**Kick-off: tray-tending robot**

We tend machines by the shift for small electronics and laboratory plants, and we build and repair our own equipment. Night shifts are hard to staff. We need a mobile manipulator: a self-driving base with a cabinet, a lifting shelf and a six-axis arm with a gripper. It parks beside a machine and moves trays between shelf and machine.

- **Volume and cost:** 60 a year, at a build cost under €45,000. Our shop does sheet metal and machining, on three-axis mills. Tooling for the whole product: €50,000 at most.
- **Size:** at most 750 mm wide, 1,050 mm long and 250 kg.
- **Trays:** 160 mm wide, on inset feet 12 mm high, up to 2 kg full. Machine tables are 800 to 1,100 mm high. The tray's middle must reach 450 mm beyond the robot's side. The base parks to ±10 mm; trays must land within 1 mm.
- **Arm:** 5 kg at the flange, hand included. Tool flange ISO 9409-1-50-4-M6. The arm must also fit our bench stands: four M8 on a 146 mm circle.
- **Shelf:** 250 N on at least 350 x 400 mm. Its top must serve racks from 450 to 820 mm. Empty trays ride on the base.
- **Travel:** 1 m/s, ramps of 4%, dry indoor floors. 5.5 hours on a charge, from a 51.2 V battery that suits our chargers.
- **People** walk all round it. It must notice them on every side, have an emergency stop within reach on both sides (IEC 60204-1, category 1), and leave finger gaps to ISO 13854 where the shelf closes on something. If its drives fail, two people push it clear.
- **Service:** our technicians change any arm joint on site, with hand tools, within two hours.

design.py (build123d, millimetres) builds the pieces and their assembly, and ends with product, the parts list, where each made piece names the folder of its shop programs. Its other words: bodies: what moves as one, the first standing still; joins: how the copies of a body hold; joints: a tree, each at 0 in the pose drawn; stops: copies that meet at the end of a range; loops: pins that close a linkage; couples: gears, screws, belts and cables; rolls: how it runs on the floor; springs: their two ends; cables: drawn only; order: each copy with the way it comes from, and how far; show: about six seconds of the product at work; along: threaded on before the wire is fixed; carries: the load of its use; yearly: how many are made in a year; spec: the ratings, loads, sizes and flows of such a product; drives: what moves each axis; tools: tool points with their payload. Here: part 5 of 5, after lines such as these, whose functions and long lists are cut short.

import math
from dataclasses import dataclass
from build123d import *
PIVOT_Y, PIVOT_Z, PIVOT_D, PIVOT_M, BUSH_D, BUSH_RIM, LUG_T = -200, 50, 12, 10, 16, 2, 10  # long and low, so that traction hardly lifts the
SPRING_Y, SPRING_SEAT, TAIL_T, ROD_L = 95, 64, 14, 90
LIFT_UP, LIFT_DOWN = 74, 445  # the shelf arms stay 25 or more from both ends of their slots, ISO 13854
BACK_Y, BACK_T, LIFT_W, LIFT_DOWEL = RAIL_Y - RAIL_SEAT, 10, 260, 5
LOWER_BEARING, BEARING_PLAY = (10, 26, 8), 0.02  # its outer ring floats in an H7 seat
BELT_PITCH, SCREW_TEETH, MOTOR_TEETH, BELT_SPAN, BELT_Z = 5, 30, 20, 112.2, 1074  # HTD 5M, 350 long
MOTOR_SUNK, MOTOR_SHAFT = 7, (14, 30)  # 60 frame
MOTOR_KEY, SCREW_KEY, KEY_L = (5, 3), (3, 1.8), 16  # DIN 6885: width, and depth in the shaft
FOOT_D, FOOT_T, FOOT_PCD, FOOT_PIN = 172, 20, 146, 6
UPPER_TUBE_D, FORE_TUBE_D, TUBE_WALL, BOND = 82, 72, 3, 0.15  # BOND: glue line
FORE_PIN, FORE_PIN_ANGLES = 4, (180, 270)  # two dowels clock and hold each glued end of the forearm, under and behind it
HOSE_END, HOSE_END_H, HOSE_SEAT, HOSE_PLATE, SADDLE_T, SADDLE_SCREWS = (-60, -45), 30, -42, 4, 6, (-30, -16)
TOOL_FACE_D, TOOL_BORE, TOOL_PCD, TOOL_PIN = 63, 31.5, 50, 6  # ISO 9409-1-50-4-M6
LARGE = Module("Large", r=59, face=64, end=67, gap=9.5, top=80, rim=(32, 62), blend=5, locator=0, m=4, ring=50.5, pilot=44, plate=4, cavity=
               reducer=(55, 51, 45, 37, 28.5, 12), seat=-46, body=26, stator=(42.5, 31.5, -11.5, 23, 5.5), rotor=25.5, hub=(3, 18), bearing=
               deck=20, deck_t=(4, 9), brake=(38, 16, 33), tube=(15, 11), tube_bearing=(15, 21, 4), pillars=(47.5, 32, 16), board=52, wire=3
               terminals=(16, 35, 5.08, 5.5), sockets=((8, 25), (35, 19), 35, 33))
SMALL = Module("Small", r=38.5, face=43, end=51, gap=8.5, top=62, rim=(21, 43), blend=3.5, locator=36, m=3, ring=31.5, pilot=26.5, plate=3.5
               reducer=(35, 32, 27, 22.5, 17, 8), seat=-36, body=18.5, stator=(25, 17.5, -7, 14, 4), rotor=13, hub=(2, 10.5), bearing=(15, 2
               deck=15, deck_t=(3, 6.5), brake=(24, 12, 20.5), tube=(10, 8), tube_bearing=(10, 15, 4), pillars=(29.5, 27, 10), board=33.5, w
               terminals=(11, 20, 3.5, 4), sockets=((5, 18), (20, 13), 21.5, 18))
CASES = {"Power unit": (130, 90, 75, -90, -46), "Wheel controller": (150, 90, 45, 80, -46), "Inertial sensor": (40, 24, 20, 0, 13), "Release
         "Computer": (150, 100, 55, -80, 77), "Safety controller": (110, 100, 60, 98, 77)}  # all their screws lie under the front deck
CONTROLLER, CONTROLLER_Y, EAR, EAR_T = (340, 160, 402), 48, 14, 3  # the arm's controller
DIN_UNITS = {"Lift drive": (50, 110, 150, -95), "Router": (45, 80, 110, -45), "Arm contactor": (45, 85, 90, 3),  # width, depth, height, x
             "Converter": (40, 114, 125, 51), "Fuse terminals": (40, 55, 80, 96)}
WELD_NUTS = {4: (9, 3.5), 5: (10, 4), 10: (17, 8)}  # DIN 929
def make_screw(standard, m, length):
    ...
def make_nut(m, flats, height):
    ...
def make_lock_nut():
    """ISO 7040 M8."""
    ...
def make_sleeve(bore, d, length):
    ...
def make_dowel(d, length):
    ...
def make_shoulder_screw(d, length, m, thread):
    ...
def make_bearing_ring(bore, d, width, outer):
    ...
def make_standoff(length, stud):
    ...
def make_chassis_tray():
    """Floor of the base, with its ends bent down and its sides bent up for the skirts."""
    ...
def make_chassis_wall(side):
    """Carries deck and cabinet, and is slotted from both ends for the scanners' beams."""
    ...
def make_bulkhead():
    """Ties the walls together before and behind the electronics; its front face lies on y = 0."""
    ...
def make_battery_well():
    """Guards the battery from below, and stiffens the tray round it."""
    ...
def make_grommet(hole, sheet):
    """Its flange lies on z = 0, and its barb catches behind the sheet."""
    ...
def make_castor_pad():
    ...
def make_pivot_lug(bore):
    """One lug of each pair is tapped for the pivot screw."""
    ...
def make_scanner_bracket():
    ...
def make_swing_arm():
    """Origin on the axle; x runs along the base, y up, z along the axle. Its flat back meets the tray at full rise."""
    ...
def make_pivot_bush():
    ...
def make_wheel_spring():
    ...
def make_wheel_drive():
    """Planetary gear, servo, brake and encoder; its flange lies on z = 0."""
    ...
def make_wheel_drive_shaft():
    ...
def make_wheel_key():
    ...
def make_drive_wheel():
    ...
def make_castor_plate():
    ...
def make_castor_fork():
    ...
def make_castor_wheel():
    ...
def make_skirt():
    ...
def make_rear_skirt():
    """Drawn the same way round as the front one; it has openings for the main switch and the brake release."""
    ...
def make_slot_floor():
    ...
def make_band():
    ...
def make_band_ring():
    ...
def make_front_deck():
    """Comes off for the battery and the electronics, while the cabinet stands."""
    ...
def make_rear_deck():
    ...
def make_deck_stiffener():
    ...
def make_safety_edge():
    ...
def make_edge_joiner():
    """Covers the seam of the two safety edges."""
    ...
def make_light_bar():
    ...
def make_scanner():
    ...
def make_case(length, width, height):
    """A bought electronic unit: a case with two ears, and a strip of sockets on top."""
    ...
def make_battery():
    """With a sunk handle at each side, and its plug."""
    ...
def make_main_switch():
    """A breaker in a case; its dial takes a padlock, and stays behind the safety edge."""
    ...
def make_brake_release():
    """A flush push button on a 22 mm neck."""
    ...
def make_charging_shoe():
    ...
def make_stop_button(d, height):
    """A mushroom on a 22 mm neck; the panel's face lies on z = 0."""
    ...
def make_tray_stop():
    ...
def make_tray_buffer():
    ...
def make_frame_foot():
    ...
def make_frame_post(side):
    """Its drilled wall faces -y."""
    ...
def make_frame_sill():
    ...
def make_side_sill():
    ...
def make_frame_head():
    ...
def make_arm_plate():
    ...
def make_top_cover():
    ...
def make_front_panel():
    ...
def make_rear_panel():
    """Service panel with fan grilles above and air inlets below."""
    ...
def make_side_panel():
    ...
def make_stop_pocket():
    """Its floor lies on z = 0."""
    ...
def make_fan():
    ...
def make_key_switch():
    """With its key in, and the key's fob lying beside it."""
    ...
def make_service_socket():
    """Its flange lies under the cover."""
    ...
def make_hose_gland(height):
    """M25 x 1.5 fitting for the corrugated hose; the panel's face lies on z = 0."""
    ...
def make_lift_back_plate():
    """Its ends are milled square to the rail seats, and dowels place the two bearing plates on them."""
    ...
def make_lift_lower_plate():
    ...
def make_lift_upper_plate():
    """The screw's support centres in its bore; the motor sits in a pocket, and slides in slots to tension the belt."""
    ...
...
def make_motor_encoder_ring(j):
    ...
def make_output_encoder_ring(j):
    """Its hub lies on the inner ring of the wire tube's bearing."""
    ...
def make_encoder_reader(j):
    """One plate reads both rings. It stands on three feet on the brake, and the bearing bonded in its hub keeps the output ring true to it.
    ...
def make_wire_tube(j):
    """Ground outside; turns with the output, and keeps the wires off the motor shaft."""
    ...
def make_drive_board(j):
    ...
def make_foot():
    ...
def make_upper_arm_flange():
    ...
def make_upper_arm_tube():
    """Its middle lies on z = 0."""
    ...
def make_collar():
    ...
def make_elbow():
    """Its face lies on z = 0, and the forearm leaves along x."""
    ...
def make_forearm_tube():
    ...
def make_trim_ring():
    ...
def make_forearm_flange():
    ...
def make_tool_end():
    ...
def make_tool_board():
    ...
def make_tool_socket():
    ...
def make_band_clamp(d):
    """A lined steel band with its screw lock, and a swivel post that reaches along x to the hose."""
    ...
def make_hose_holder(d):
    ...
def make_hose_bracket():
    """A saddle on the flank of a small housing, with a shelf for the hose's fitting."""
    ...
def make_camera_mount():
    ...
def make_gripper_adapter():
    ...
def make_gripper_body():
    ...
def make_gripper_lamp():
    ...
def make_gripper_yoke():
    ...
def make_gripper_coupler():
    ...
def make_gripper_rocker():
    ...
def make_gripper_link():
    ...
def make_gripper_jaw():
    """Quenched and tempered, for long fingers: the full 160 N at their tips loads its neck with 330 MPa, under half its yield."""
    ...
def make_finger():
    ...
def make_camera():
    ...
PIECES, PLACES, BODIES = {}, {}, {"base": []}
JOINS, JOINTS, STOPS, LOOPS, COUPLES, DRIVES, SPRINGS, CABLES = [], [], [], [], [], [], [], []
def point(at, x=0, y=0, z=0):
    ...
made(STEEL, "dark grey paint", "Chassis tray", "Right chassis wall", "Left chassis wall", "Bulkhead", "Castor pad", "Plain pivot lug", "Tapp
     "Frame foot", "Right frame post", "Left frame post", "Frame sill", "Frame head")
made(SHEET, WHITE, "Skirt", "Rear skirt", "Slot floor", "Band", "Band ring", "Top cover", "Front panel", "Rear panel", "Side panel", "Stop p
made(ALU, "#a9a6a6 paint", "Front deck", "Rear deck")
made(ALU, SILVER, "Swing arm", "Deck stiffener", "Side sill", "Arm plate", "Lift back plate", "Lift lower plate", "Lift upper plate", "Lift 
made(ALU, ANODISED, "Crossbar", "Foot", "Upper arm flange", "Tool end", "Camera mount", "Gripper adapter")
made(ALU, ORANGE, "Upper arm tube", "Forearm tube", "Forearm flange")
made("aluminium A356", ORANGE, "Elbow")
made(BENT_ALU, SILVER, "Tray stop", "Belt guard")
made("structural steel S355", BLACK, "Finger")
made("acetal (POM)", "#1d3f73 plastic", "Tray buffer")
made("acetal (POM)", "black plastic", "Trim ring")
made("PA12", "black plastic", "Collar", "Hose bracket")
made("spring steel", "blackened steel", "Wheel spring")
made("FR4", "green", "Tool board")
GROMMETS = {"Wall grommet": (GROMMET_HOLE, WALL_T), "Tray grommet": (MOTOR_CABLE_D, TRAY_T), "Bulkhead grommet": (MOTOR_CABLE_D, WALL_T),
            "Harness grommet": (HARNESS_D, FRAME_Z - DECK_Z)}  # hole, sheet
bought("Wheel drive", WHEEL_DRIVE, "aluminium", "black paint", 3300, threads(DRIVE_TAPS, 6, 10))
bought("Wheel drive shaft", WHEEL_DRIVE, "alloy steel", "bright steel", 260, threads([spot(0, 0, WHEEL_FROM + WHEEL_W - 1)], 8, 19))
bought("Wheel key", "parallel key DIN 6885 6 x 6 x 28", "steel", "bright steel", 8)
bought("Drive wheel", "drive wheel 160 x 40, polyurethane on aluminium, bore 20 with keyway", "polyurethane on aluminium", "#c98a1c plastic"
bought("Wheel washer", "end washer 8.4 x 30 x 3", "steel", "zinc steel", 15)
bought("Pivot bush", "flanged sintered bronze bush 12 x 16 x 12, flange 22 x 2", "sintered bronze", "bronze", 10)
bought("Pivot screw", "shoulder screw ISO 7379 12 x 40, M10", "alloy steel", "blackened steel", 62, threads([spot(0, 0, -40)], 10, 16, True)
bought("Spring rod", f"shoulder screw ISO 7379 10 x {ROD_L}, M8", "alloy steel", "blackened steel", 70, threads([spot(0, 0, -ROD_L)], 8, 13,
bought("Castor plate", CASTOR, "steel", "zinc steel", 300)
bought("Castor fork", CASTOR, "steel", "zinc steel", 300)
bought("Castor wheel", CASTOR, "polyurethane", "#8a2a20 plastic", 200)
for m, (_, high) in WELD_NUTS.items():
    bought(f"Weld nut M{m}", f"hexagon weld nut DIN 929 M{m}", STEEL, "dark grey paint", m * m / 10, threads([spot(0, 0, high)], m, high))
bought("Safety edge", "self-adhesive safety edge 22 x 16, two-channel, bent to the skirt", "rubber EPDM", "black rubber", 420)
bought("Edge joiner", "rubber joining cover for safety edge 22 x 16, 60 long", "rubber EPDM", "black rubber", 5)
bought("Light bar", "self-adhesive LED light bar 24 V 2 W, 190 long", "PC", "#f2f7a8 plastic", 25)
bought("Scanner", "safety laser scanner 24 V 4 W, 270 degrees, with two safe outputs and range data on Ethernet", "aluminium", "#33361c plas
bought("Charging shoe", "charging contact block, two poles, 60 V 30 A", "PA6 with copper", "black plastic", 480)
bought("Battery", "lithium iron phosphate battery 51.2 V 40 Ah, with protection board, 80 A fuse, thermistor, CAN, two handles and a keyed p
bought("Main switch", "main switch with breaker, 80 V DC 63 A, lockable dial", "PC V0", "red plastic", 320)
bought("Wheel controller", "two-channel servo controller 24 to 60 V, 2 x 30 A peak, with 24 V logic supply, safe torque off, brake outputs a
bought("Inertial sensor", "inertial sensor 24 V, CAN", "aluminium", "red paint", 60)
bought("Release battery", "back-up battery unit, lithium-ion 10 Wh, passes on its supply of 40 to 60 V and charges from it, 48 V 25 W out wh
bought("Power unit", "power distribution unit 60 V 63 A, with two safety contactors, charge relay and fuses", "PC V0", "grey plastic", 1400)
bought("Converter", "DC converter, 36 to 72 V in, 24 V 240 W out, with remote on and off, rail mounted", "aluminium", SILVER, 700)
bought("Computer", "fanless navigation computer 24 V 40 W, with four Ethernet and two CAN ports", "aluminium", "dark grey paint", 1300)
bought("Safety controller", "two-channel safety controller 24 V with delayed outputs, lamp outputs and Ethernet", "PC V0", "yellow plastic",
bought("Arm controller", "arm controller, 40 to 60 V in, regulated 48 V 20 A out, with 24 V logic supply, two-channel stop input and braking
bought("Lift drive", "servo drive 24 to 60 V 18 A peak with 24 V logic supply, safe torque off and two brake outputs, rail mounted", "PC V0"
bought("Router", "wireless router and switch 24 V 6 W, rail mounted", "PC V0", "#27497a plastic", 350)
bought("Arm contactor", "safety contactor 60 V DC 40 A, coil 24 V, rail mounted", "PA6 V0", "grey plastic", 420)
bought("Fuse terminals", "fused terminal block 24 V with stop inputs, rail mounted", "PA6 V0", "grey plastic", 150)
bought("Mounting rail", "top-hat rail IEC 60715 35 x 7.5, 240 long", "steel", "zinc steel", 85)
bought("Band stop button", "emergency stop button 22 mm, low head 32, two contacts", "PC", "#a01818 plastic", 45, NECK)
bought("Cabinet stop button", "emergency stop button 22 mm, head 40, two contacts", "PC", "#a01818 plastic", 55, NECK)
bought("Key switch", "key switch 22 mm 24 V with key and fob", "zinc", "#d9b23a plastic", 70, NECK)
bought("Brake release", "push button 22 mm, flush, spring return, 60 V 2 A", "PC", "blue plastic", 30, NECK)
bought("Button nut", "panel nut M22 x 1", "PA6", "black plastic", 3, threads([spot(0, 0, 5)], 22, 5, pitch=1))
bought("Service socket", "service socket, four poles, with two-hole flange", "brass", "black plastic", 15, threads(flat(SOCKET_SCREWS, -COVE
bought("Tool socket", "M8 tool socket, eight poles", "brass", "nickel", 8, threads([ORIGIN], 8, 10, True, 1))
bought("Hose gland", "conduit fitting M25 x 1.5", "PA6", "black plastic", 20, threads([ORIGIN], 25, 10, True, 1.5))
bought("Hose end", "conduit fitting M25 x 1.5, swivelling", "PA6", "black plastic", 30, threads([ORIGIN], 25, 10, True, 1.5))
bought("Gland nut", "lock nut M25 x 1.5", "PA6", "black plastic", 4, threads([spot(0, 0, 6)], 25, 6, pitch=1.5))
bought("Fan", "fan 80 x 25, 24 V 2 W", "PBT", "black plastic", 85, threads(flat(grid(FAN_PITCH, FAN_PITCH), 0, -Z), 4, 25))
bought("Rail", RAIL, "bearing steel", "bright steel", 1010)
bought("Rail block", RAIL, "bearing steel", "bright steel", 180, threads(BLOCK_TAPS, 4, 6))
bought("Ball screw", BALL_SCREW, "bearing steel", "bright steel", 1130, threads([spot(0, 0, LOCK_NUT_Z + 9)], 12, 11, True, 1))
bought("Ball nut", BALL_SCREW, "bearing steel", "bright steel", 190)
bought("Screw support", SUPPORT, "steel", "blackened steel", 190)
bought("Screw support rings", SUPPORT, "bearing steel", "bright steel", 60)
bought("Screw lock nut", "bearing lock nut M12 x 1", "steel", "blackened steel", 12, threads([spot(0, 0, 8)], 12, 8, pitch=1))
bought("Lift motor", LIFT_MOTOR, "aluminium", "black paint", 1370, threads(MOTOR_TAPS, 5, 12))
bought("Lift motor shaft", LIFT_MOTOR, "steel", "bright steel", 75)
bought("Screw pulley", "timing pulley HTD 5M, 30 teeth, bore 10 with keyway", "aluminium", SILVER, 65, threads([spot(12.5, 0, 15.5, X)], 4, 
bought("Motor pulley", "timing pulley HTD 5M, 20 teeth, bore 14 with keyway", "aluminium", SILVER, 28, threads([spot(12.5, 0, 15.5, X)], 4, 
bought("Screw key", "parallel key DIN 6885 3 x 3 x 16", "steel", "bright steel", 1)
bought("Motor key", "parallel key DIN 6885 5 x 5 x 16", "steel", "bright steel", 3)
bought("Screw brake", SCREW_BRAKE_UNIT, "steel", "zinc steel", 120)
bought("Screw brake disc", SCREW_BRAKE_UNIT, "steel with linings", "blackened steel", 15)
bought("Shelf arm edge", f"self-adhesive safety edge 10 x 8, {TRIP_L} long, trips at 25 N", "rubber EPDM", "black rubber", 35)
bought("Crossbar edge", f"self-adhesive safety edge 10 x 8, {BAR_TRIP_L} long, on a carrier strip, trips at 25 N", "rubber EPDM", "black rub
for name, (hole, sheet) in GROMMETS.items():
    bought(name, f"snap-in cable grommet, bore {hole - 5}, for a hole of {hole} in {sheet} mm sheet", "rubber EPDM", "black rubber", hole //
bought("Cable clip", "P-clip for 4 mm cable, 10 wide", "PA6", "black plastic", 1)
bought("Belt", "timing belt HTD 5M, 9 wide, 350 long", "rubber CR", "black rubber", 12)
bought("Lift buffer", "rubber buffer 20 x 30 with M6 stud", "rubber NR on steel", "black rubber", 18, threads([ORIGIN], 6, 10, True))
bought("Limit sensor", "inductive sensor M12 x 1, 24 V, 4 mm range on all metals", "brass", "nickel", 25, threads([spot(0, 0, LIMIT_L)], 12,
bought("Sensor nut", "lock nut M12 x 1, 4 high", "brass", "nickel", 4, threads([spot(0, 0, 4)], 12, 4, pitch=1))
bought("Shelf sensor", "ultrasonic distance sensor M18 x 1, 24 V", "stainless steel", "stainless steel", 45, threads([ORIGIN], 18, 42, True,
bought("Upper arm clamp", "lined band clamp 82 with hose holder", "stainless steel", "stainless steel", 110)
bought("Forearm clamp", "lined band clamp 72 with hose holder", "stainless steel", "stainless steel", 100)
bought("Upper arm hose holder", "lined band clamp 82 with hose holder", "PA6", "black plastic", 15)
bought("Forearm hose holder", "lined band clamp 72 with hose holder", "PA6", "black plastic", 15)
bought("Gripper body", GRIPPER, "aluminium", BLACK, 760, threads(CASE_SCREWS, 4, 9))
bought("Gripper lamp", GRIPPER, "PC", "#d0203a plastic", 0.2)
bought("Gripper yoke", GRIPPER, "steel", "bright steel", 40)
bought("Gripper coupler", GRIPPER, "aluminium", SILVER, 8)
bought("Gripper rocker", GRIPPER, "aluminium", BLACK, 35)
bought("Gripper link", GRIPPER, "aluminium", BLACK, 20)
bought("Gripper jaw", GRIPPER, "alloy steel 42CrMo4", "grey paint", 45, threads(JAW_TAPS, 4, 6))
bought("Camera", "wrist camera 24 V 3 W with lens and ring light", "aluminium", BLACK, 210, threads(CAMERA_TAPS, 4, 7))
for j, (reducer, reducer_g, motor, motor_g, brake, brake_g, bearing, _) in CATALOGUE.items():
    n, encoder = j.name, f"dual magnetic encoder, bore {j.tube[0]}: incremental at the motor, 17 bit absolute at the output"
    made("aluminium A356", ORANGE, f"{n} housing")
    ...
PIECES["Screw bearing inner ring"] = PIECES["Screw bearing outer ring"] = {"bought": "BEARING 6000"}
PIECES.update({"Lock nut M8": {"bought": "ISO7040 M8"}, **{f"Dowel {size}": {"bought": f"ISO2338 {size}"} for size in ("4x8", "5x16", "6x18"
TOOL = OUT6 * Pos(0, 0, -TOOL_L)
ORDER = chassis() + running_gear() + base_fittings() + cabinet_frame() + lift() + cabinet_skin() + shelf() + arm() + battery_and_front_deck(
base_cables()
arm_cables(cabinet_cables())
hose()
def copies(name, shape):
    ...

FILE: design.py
product = {
    "name": "Mobile manipulator with six-axis arm and lifting shelf", "yearly": 60,
    "pieces": PIECES, "bodies": BODIES, "joins": JOINS, "joints": JOINTS, "stops": STOPS, "loops": LOOPS, "couples": COUPLES, "drives": DRIVES, "springs": SPRINGS, "cables": CABLES, "order": ORDER,
    "rolls": {"along": [0, -1, 0], "wheels": [["right wheel", "Drive wheel-1"], ["left wheel", "Drive wheel-2"]] + [[f"castor wheel {k}", f"Castor wheel-{k}"] for k in range(1, 5)]},
    # The arm is rated at its flange, and its 5 kg include the hand of 2.3 kg. Trays are carried with the tool down, which asks 7 N m of the
    # wrist; with the tool level the same load asks 16 N m, over the wrist's rated 14 and under half its peak, and is only swung through
    "tools": [{"on": "Tool end-1", "at": point(TOOL), "payload_kg": 5}],
    "carries": [{"on": ["Shelf-1"], "newtons": 250}],
    "show": [{"move": {"grip": 12}, "seconds": 0.6},
             {"move": {"J2": 25, "J3": -15, "J4": 7, "lift": LIFT_UP}, "seconds": 1},
             {"move": {"J1": -80, "J2": 67, "J3": -76, "J4": -12, "J5": 15, "J6": -100}, "seconds": 1.6},
             {"move": {"J2": 43, "J3": -96, "J4": -56, "J5": 0}, "seconds": 1},
             {"move": {"grip": 0}, "seconds": 0.5},
             {"move": {"J2": 67, "J3": -76, "J4": -12, "lift": -300}, "seconds": 1.6},
             {"move": {"roll": 500}, "seconds": 1.5}],
    "spec": {"grams": 190000, "volts": 51.2, "run_hours": 5.5, "mates": [["Tool end-1", f"PCD {TOOL_PCD}"], ["Foot-1", f"PCD {FOOT_PCD}"]]},
}

if __name__ == "__main__":
    assembly = Compound(children=[
        *copies("Chassis tray", make_chassis_tray()),  # Chassis tray
        *copies("Weld nut M5", make_nut(5, *WELD_NUTS[5])),  # Weld nut M5
        *copies("Right chassis wall", make_chassis_wall(1)),  # Right chassis wall
        *copies("Weld nut M10", make_nut(10, *WELD_NUTS[10])),  # Weld nut M10
        *copies("Plain pivot lug", make_pivot_lug(PIVOT_D)),  # Plain pivot lug
        *copies("Tapped pivot lug", make_pivot_lug(PIVOT_M)),  # Tapped pivot lug
        *copies("Left chassis wall", make_chassis_wall(-1)),  # Left chassis wall
        *copies("Castor pad", make_castor_pad()),  # Castor pad
        *copies("Battery well", make_battery_well()),  # Battery well
        *copies("Scanner bracket", make_scanner_bracket()),  # Scanner bracket
        *copies("Bulkhead", make_bulkhead()),  # Bulkhead
        *copies("Wall grommet", make_grommet(*GROMMETS["Wall grommet"])),  # Wall grommet
        *copies("Bulkhead grommet", make_grommet(*GROMMETS["Bulkhead grommet"])),  # Bulkhead grommet
        *copies("Tray grommet", make_grommet(*GROMMETS["Tray grommet"])),  # Tray grommet
        *copies("Castor plate", make_castor_plate()),  # Castor plate
        *copies("Castor fork", make_castor_fork()),  # Castor fork
        *copies("Castor wheel", make_castor_wheel()),  # Castor wheel
        *copies("Swing arm", make_swing_arm()),  # Swing arm
        *copies("Pivot bush", make_pivot_bush()),  # Pivot bush
        *copies("Wheel drive", make_wheel_drive()),  # Wheel drive
        *copies("Wheel drive shaft", make_wheel_drive_shaft()),  # Wheel drive shaft
        *copies("Wheel key", make_wheel_key()),  # Wheel key
        *copies("Drive wheel", make_drive_wheel()),  # Drive wheel
        *copies("Wheel washer", make_sleeve(8.4, 30, 3)),  # Wheel washer
        *copies("Wheel spring", make_wheel_spring()),  # Wheel spring
        *copies("Spring rod", make_shoulder_screw(10, ROD_L, 8, 13)),  # Spring rod
        *copies("Pivot screw", make_shoulder_screw(PIVOT_D - 0.03, 40, PIVOT_M, 16)),  # Pivot screw
        *copies("Lock nut M8", make_lock_nut()),  # Lock nut M8
        *copies("Wheel controller", make_case(*CASES["Wheel controller"][:3])),  # Wheel controller
        *copies("Inertial sensor", make_case(*CASES["Inertial sensor"][:3])),  # Inertial sensor
        *copies("Release battery", make_case(*CASES["Release battery"][:3])),  # Release battery
        *copies("Power unit", make_case(*CASES["Power unit"][:3])),  # Power unit
        *copies("Computer", make_case(*CASES["Computer"][:3])),  # Computer
        *copies("Safety controller", make_case(*CASES["Safety controller"][:3])),  # Safety controller
        *copies("Main switch", make_main_switch()),  # Main switch
        *copies("Charging shoe", make_charging_shoe()),  # Charging shoe
        *copies("Skirt", make_skirt()),  # Skirt
        *copies("Rear skirt", make_rear_skirt()),  # Rear skirt
        *copies("Brake release", make_brake_release()),  # Brake release
        *copies("Slot floor", make_slot_floor()),  # Slot floor
        *copies("Safety edge", make_safety_edge()),  # Safety edge
        *copies("Edge joiner", make_edge_joiner()),  # Edge joiner
        *copies("Scanner", make_scanner()),  # Scanner
        *copies("Band ring", make_band_ring()),  # Band ring
        *copies("Band", make_band()),  # Band
        *copies("Band stop button", make_stop_button(32, 11)),  # Band stop button
        *copies("Button nut", make_nut(22, 26, 5)),  # Button nut
        *copies("Light bar", make_light_bar()),  # Light bar
        *copies("Rear deck", make_rear_deck()),  # Rear deck
        *copies("Frame foot", make_frame_foot()),  # Frame foot
        *copies("Frame head", make_frame_head()),  # Frame head
        *copies("Right frame post", make_frame_post(1)),  # Right frame post
        *copies("Left frame post", make_frame_post(-1)),  # Left frame post
        *copies("Frame sill", make_frame_sill()),  # Frame sill
        *copies("Side sill", make_side_sill()),  # Side sill
        *copies("Harness grommet", make_grommet(*GROMMETS["Harness grommet"])),  # Harness grommet
        *copies("Lift back plate", make_lift_back_plate()),  # Lift back plate
        *copies("Lift lower plate", make_lift_lower_plate()),  # Lift lower plate
        *copies("Lift upper plate", make_lift_upper_plate()),  # Lift upper plate
        *copies("Rail", make_rail()),  # Rail
        *copies("Rail block", make_rail_block()),  # Rail block
        *copies("Carriage", make_carriage()),  # Carriage
        *copies("Limit sensor", make_limit_sensor()),  # Limit sensor
        *copies("Sensor nut", make_nut(12, 17, 4)),  # Sensor nut
        *copies("Cable clip", make_cable_clip()),  # Cable clip
        *copies("Ball screw", make_ball_screw()),  # Ball screw
        *copies("Ball nut", make_ball_nut()),  # Ball nut
        *copies("Nut bracket", make_nut_bracket()),  # Nut bracket
        *copies("Screw bearing inner ring", make_bearing_ring(*LOWER_BEARING, False)),  # Screw bearing inner ring
        *copies("Screw bearing outer ring", make_bearing_ring(*LOWER_BEARING, True)),  # Screw bearing outer ring
        *copies("Screw brake", make_screw_brake()),  # Screw brake
        *copies("Screw brake disc", make_screw_brake_disc()),  # Screw brake disc
        *copies("Dowel 5x16", make_dowel(LIFT_DOWEL, 16)),  # Dowel 5x16
        *copies("Lift buffer", make_lift_buffer()),  # Lift buffer
        *copies("Screw support", make_screw_support()),  # Screw support
        *copies("Screw support rings", make_screw_support_rings()),  # Screw support rings
        *copies("Lift motor", make_lift_motor()),  # Lift motor
        *copies("Lift motor shaft", make_lift_motor_shaft()),  # Lift motor shaft
        *copies("Screw lock nut", make_nut(12, 19, 8)),  # Screw lock nut
        *copies("Screw key", make_key(SCREW_KEY, 10, SCREW_KEY_Z)),  # Screw key
        *copies("Screw pulley", make_pulley(SCREW_TEETH, 10, SCREW_KEY)),  # Screw pulley
        *copies("Motor key", make_key(MOTOR_KEY, MOTOR_SHAFT[0], MOTOR_KEY_Z)),  # Motor key
        *copies("Motor pulley", make_pulley(MOTOR_TEETH, MOTOR_SHAFT[0], MOTOR_KEY)),  # Motor pulley
        *copies("Belt", make_belt()),  # Belt
        *copies("Mounting rail", make_din_rail()),  # Mounting rail
        *copies("Belt guard", make_belt_guard()),  # Belt guard
        *copies("Lift pillar", make_lift_pillar()),  # Lift pillar
        *copies("Arm controller", make_case(*CONTROLLER)),  # Arm controller
        *copies("Lift drive", make_din_unit(*DIN_UNITS["Lift drive"][:3])),  # Lift drive
        *copies("Router", make_din_unit(*DIN_UNITS["Router"][:3])),  # Router
        *copies("Arm contactor", make_din_unit(*DIN_UNITS["Arm contactor"][:3])),  # Arm contactor
        *copies("Converter", make_din_unit(*DIN_UNITS["Converter"][:3])),  # Converter
        *copies("Fuse terminals", make_din_unit(*DIN_UNITS["Fuse terminals"][:3])),  # Fuse terminals
        *copies("Arm plate", make_arm_plate()),  # Arm plate
        *copies("Top cover", make_top_cover()),  # Top cover
        *copies("Weld nut M4", make_nut(4, *WELD_NUTS[4])),  # Weld nut M4
        *copies("Hose gland", make_hose_gland(26)),  # Hose gland
        *copies("Gland nut", make_nut(25, 30, 6)),  # Gland nut
        *copies("Key switch", make_key_switch()),  # Key switch
        *copies("Service socket", make_service_socket()),  # Service socket
        *copies("Side panel", make_side_panel()),  # Side panel
        *copies("Stop pocket", make_stop_pocket()),  # Stop pocket
        *copies("Cabinet stop button", make_stop_button(40, 28)),  # Cabinet stop button
        *copies("Rear panel", make_rear_panel()),  # Rear panel
        *copies("Fan", make_fan()),  # Fan
        *copies("Front panel", make_front_panel()),  # Front panel
        *copies("Shelf arm", make_shelf_arm()),  # Shelf arm
        *copies("Crossbar", make_crossbar()),  # Crossbar
        *copies("Shelf arm edge", make_trip_edge(TRIP_L)),  # Shelf arm edge
        *copies("Crossbar edge", make_trip_edge(BAR_TRIP_L, 9)),  # Crossbar edge
        *copies("Shelf sensor", make_shelf_sensor()),  # Shelf sensor
        *copies("Shelf spacer", make_shelf_spacer()),  # Shelf spacer
        *copies("Shelf", make_shelf()),  # Shelf
        *copies("Dowel 6x30", make_dowel(6, 30)),  # Dowel 6x30
        *copies("Foot", make_foot()),  # Foot
        *copies("Large housing", make_housing(LARGE)),  # Large housing
        *copies("Large stator", make_stator(LARGE)),  # Large stator
        *copies("Large reducer case", make_reducer_case(LARGE)),  # Large reducer case
        *copies("Large end plate", make_end_plate(LARGE)),  # Large end plate
        *copies("Large reducer output", make_reducer_output(LARGE)),  # Large reducer output
        *copies("Large output flange", make_output_flange(LARGE)),  # Large output flange
        *copies("Large wire tube", make_wire_tube(LARGE)),  # Large wire tube
        *copies("Large reducer input", make_reducer_input(LARGE)),  # Large reducer input
        *copies("Large motor shaft", make_motor_shaft(LARGE)),  # Large motor shaft
        *copies("Large rotor", make_rotor(LARGE)),  # Large rotor
        *copies("Large bearing inner ring", make_bearing_ring(*LARGE.bearing, False)),  # Large bearing inner ring
        *copies("Large bearing outer ring", make_bearing_ring(*LARGE.bearing, True)),  # Large bearing outer ring
        *copies("Large motor encoder ring", make_motor_encoder_ring(LARGE)),  # Large motor encoder ring
        *copies("Large output encoder ring", make_output_encoder_ring(LARGE)),  # Large output encoder ring
        *copies("Large lower standoff", make_standoff(LARGE.pillars[1], 8)),  # Large lower standoff
        *copies("Large brake", make_brake(LARGE)),  # Large brake
        *copies("Large brake disc", make_brake_disc(LARGE)),  # Large brake disc
        *copies("Large encoder reader", make_encoder_reader(LARGE)),  # Large encoder reader
        *copies("Large tube bearing inner ring", make_bearing_ring(*LARGE.tube_bearing, False)),  # Large tube bearing inner ring
        *copies("Large tube bearing outer ring", make_bearing_ring(*LARGE.tube_bearing, True)),  # Large tube bearing outer ring
        *copies("Large wave washer", make_wave_washer(LARGE)),  # Large wave washer
        *copies("Large drive board", make_drive_board(LARGE)),  # Large drive board
        *copies("Large upper standoff", make_standoff(LARGE.pillars[2], 6)),  # Large upper standoff
        *copies("Large cap", make_cap(LARGE)),  # Large cap
        *copies("Large rubber band", make_rubber_band(LARGE)),  # Large rubber band
        *copies("Large cover ring", make_cover_ring(LARGE)),  # Large cover ring
        *copies("Upper arm tube", make_upper_arm_tube()),  # Upper arm tube
        *copies("Upper arm clamp", make_band_clamp(UPPER_TUBE_D)),  # Upper arm clamp
        *copies("Upper arm hose holder", make_hose_holder(UPPER_TUBE_D)),  # Upper arm hose holder
        *copies("Upper arm flange", make_upper_arm_flange()),  # Upper arm flange
        *copies("Collar", make_collar()),  # Collar
        *copies("Elbow", make_elbow()),  # Elbow
        *copies("Forearm tube", make_forearm_tube()),  # Forearm tube
        *copies("Forearm flange", make_forearm_flange()),  # Forearm flange
        *copies("Trim ring", make_trim_ring()),  # Trim ring
        *copies("Dowel 4x8", make_dowel(FORE_PIN, 8)),  # Dowel 4x8
        *copies("Forearm clamp", make_band_clamp(FORE_TUBE_D)),  # Forearm clamp
        *copies("Forearm hose holder", make_hose_holder(FORE_TUBE_D)),  # Forearm hose holder
        *copies("Small rubber band", make_rubber_band(SMALL)),  # Small rubber band
        *copies("Small cover ring", make_cover_ring(SMALL)),  # Small cover ring
        *copies("Small housing", make_housing(SMALL)),  # Small housing
        *copies("Small stator", make_stator(SMALL)),  # Small stator
        *copies("Small reducer case", make_reducer_case(SMALL)),  # Small reducer case
        *copies("Small end plate", make_end_plate(SMALL)),  # Small end plate
        *copies("Small reducer output", make_reducer_output(SMALL)),  # Small reducer output
        *copies("Small output flange", make_output_flange(SMALL)),  # Small output flange
        *copies("Small wire tube", make_wire_tube(SMALL)),  # Small wire tube
        *copies("Small reducer input", make_reducer_input(SMALL)),  # Small reducer input
        *copies("Small motor shaft", make_motor_shaft(SMALL)),  # Small motor shaft
        *copies("Small rotor", make_rotor(SMALL)),  # Small rotor
        *copies("Small bearing inner ring", make_bearing_ring(*SMALL.bearing, False)),  # Small bearing inner ring
        *copies("Small bearing outer ring", make_bearing_ring(*SMALL.bearing, True)),  # Small bearing outer ring
        *copies("Small motor encoder ring", make_motor_encoder_ring(SMALL)),  # Small motor encoder ring
        *copies("Small output encoder ring", make_output_encoder_ring(SMALL)),  # Small output encoder ring
        *copies("Small lower standoff", make_standoff(SMALL.pillars[1], 8)),  # Small lower standoff
        *copies("Small brake", make_brake(SMALL)),  # Small brake
        *copies("Small brake disc", make_brake_disc(SMALL)),  # Small brake disc
        *copies("Small encoder reader", make_encoder_reader(SMALL)),  # Small encoder reader
        *copies("Small tube bearing inner ring", make_bearing_ring(*SMALL.tube_bearing, False)),  # Small tube bearing inner ring
        *copies("Small tube bearing outer ring", make_bearing_ring(*SMALL.tube_bearing, True)),  # Small tube bearing outer ring
        *copies("Small wave washer", make_wave_washer(SMALL)),  # Small wave washer
        *copies("Small drive board", make_drive_board(SMALL)),  # Small drive board
        *copies("Small upper standoff", make_standoff(SMALL.pillars[2], 6)),  # Small upper standoff
        *copies("Small cap", make_cap(SMALL)),  # Small cap
        *copies("Tool end", make_tool_end()),  # Tool end
        *copies("Tool board", make_tool_board()),  # Tool board
        *copies("Tool socket", make_tool_socket()),  # Tool socket
        *copies("Dowel 6x18", make_dowel(TOOL_PIN, 18)),  # Dowel 6x18
        *copies("Gripper body", make_gripper_body()),  # Gripper body
        *copies("Gripper lamp", make_gripper_lamp()),  # Gripper lamp
        *copies("Gripper yoke", make_gripper_yoke()),  # Gripper yoke
        *copies("Camera mount", make_camera_mount()),  # Camera mount
        *copies("Hose end", make_hose_gland(HOSE_END_H)),  # Hose end
        *copies("Hose bracket", make_hose_bracket()),  # Hose bracket
        *copies("Gripper adapter", make_gripper_adapter()),  # Gripper adapter
        *copies("Gripper coupler", make_gripper_coupler()),  # Gripper coupler
        *copies("Gripper rocker", make_gripper_rocker()),  # Gripper rocker
        *copies("Gripper link", make_gripper_link()),  # Gripper link
        *copies("Gripper jaw", make_gripper_jaw()),  # Gripper jaw
        *copies("Finger", make_finger()),  # Finger
        *copies("Camera", make_camera()),  # Camera
        *copies("Battery", make_battery()),  # Battery
        *copies("Front deck", make_front_deck()),  # Front deck
        *copies("Deck stiffener", make_deck_stiffener()),  # Deck stiffener
        *copies("Tray buffer", make_tray_buffer()),  # Tray buffer
        *copies("Tray stop", make_tray_stop()),  # Tray stop
        *copies("Button screw M3x20", make_screw("ISO7380", 3, 20)),  # Button screw M3x20
        *copies("Button screw M3x25", make_screw("ISO7380", 3, 25)),  # Button screw M3x25
        *copies("Button screw M3x30", make_screw("ISO7380", 3, 30)),  # Button screw M3x30
        *copies("Button screw M3x6", make_screw("ISO7380", 3, 6)),  # Button screw M3x6
        *copies("Button screw M3x8", make_screw("ISO7380", 3, 8)),  # Button screw M3x8
        *copies("Button screw M4x10", make_screw("ISO7380", 4, 10)),  # Button screw M4x10
        *copies("Button screw M4x12", make_screw("ISO7380", 4, 12)),  # Button screw M4x12
        *copies("Button screw M4x25", make_screw("ISO7380", 4, 25)),  # Button screw M4x25
        *copies("Button screw M4x8", make_screw("ISO7380", 4, 8)),  # Button screw M4x8
        *copies("Button screw M6x35", make_screw("ISO7380", 6, 35)),  # Button screw M6x35
        *copies("Button screw M8x20", make_screw("ISO7380", 8, 20)),  # Button screw M8x20
        *copies("Cap screw M2x25", make_screw("ISO4762", 2, 25)),  # Cap screw M2x25
        *copies("Cap screw M3x10", make_screw("ISO4762", 3, 10)),  # Cap screw M3x10
        *copies("Cap screw M3x12", make_screw("ISO4762", 3, 12)),  # Cap screw M3x12
        *copies("Cap screw M3x35", make_screw("ISO4762", 3, 35)),  # Cap screw M3x35
        *copies("Cap screw M4x12", make_screw("ISO4762", 4, 12)),  # Cap screw M4x12
        *copies("Cap screw M4x16", make_screw("ISO4762", 4, 16)),  # Cap screw M4x16
        *copies("Cap screw M4x20", make_screw("ISO4762", 4, 20)),  # Cap screw M4x20
        *copies("Cap screw M4x8", make_screw("ISO4762", 4, 8)),  # Cap screw M4x8
        *copies("Cap screw M5x12", make_screw("ISO4762", 5, 12)),  # Cap screw M5x12
        *copies("Cap screw M5x16", make_screw("ISO4762", 5, 16)),  # Cap screw M5x16
        *copies("Cap screw M5x20", make_screw("ISO4762", 5, 20)),  # Cap screw M5x20
        *copies("Cap screw M5x35", make_screw("ISO4762", 5, 35)),  # Cap screw M5x35
        *copies("Cap screw M5x50", make_screw("ISO4762", 5, 50)),  # Cap screw M5x50
        *copies("Cap screw M5x8", make_screw("ISO4762", 5, 8)),  # Cap screw M5x8
        *copies("Cap screw M6x22", make_screw("ISO4762", 6, 22)),  # Cap screw M6x22
        *copies("Cap screw M8x20", make_screw("ISO4762", 8, 20)),  # Cap screw M8x20
        *copies("Cap screw M8x40", make_screw("ISO4762", 8, 40)),  # Cap screw M8x40
        *copies("Countersunk screw M5x12", make_screw("ISO10642", 5, 12)),  # Countersunk screw M5x12
        *copies("Countersunk screw M5x16", make_screw("ISO10642", 5, 16)),  # Countersunk screw M5x16
        *copies("Countersunk screw M6x70", make_screw("ISO10642", 6, 70)),  # Countersunk screw M6x70
        *copies("Hexagon screw M10x25", make_screw("ISO4017", 10, 25)),  # Hexagon screw M10x25
        *copies("Hexagon screw M3x8", make_screw("ISO4017", 3, 8)),  # Hexagon screw M3x8
        *copies("Hexagon screw M4x10", make_screw("ISO4017", 4, 10)),  # Hexagon screw M4x10
        *copies("Hexagon screw M8x120", make_screw("ISO4017", 8, 120)),  # Hexagon screw M8x120
        *copies("Hexagon screw M8x16", make_screw("ISO4017", 8, 16)),  # Hexagon screw M8x16
        *copies("Set screw M3x12", make_screw("ISO4026", 3, 12)),  # Set screw M3x12
        *copies("Set screw M3x16", make_screw("ISO4026", 3, 16)),  # Set screw M3x16
        *copies("Set screw M4x6", make_screw("ISO4026", 4, 6)),  # Set screw M4x6
        *copies("Set screw M4x8", make_screw("ISO4026", 4, 8)),  # Set screw M4x8
    ])
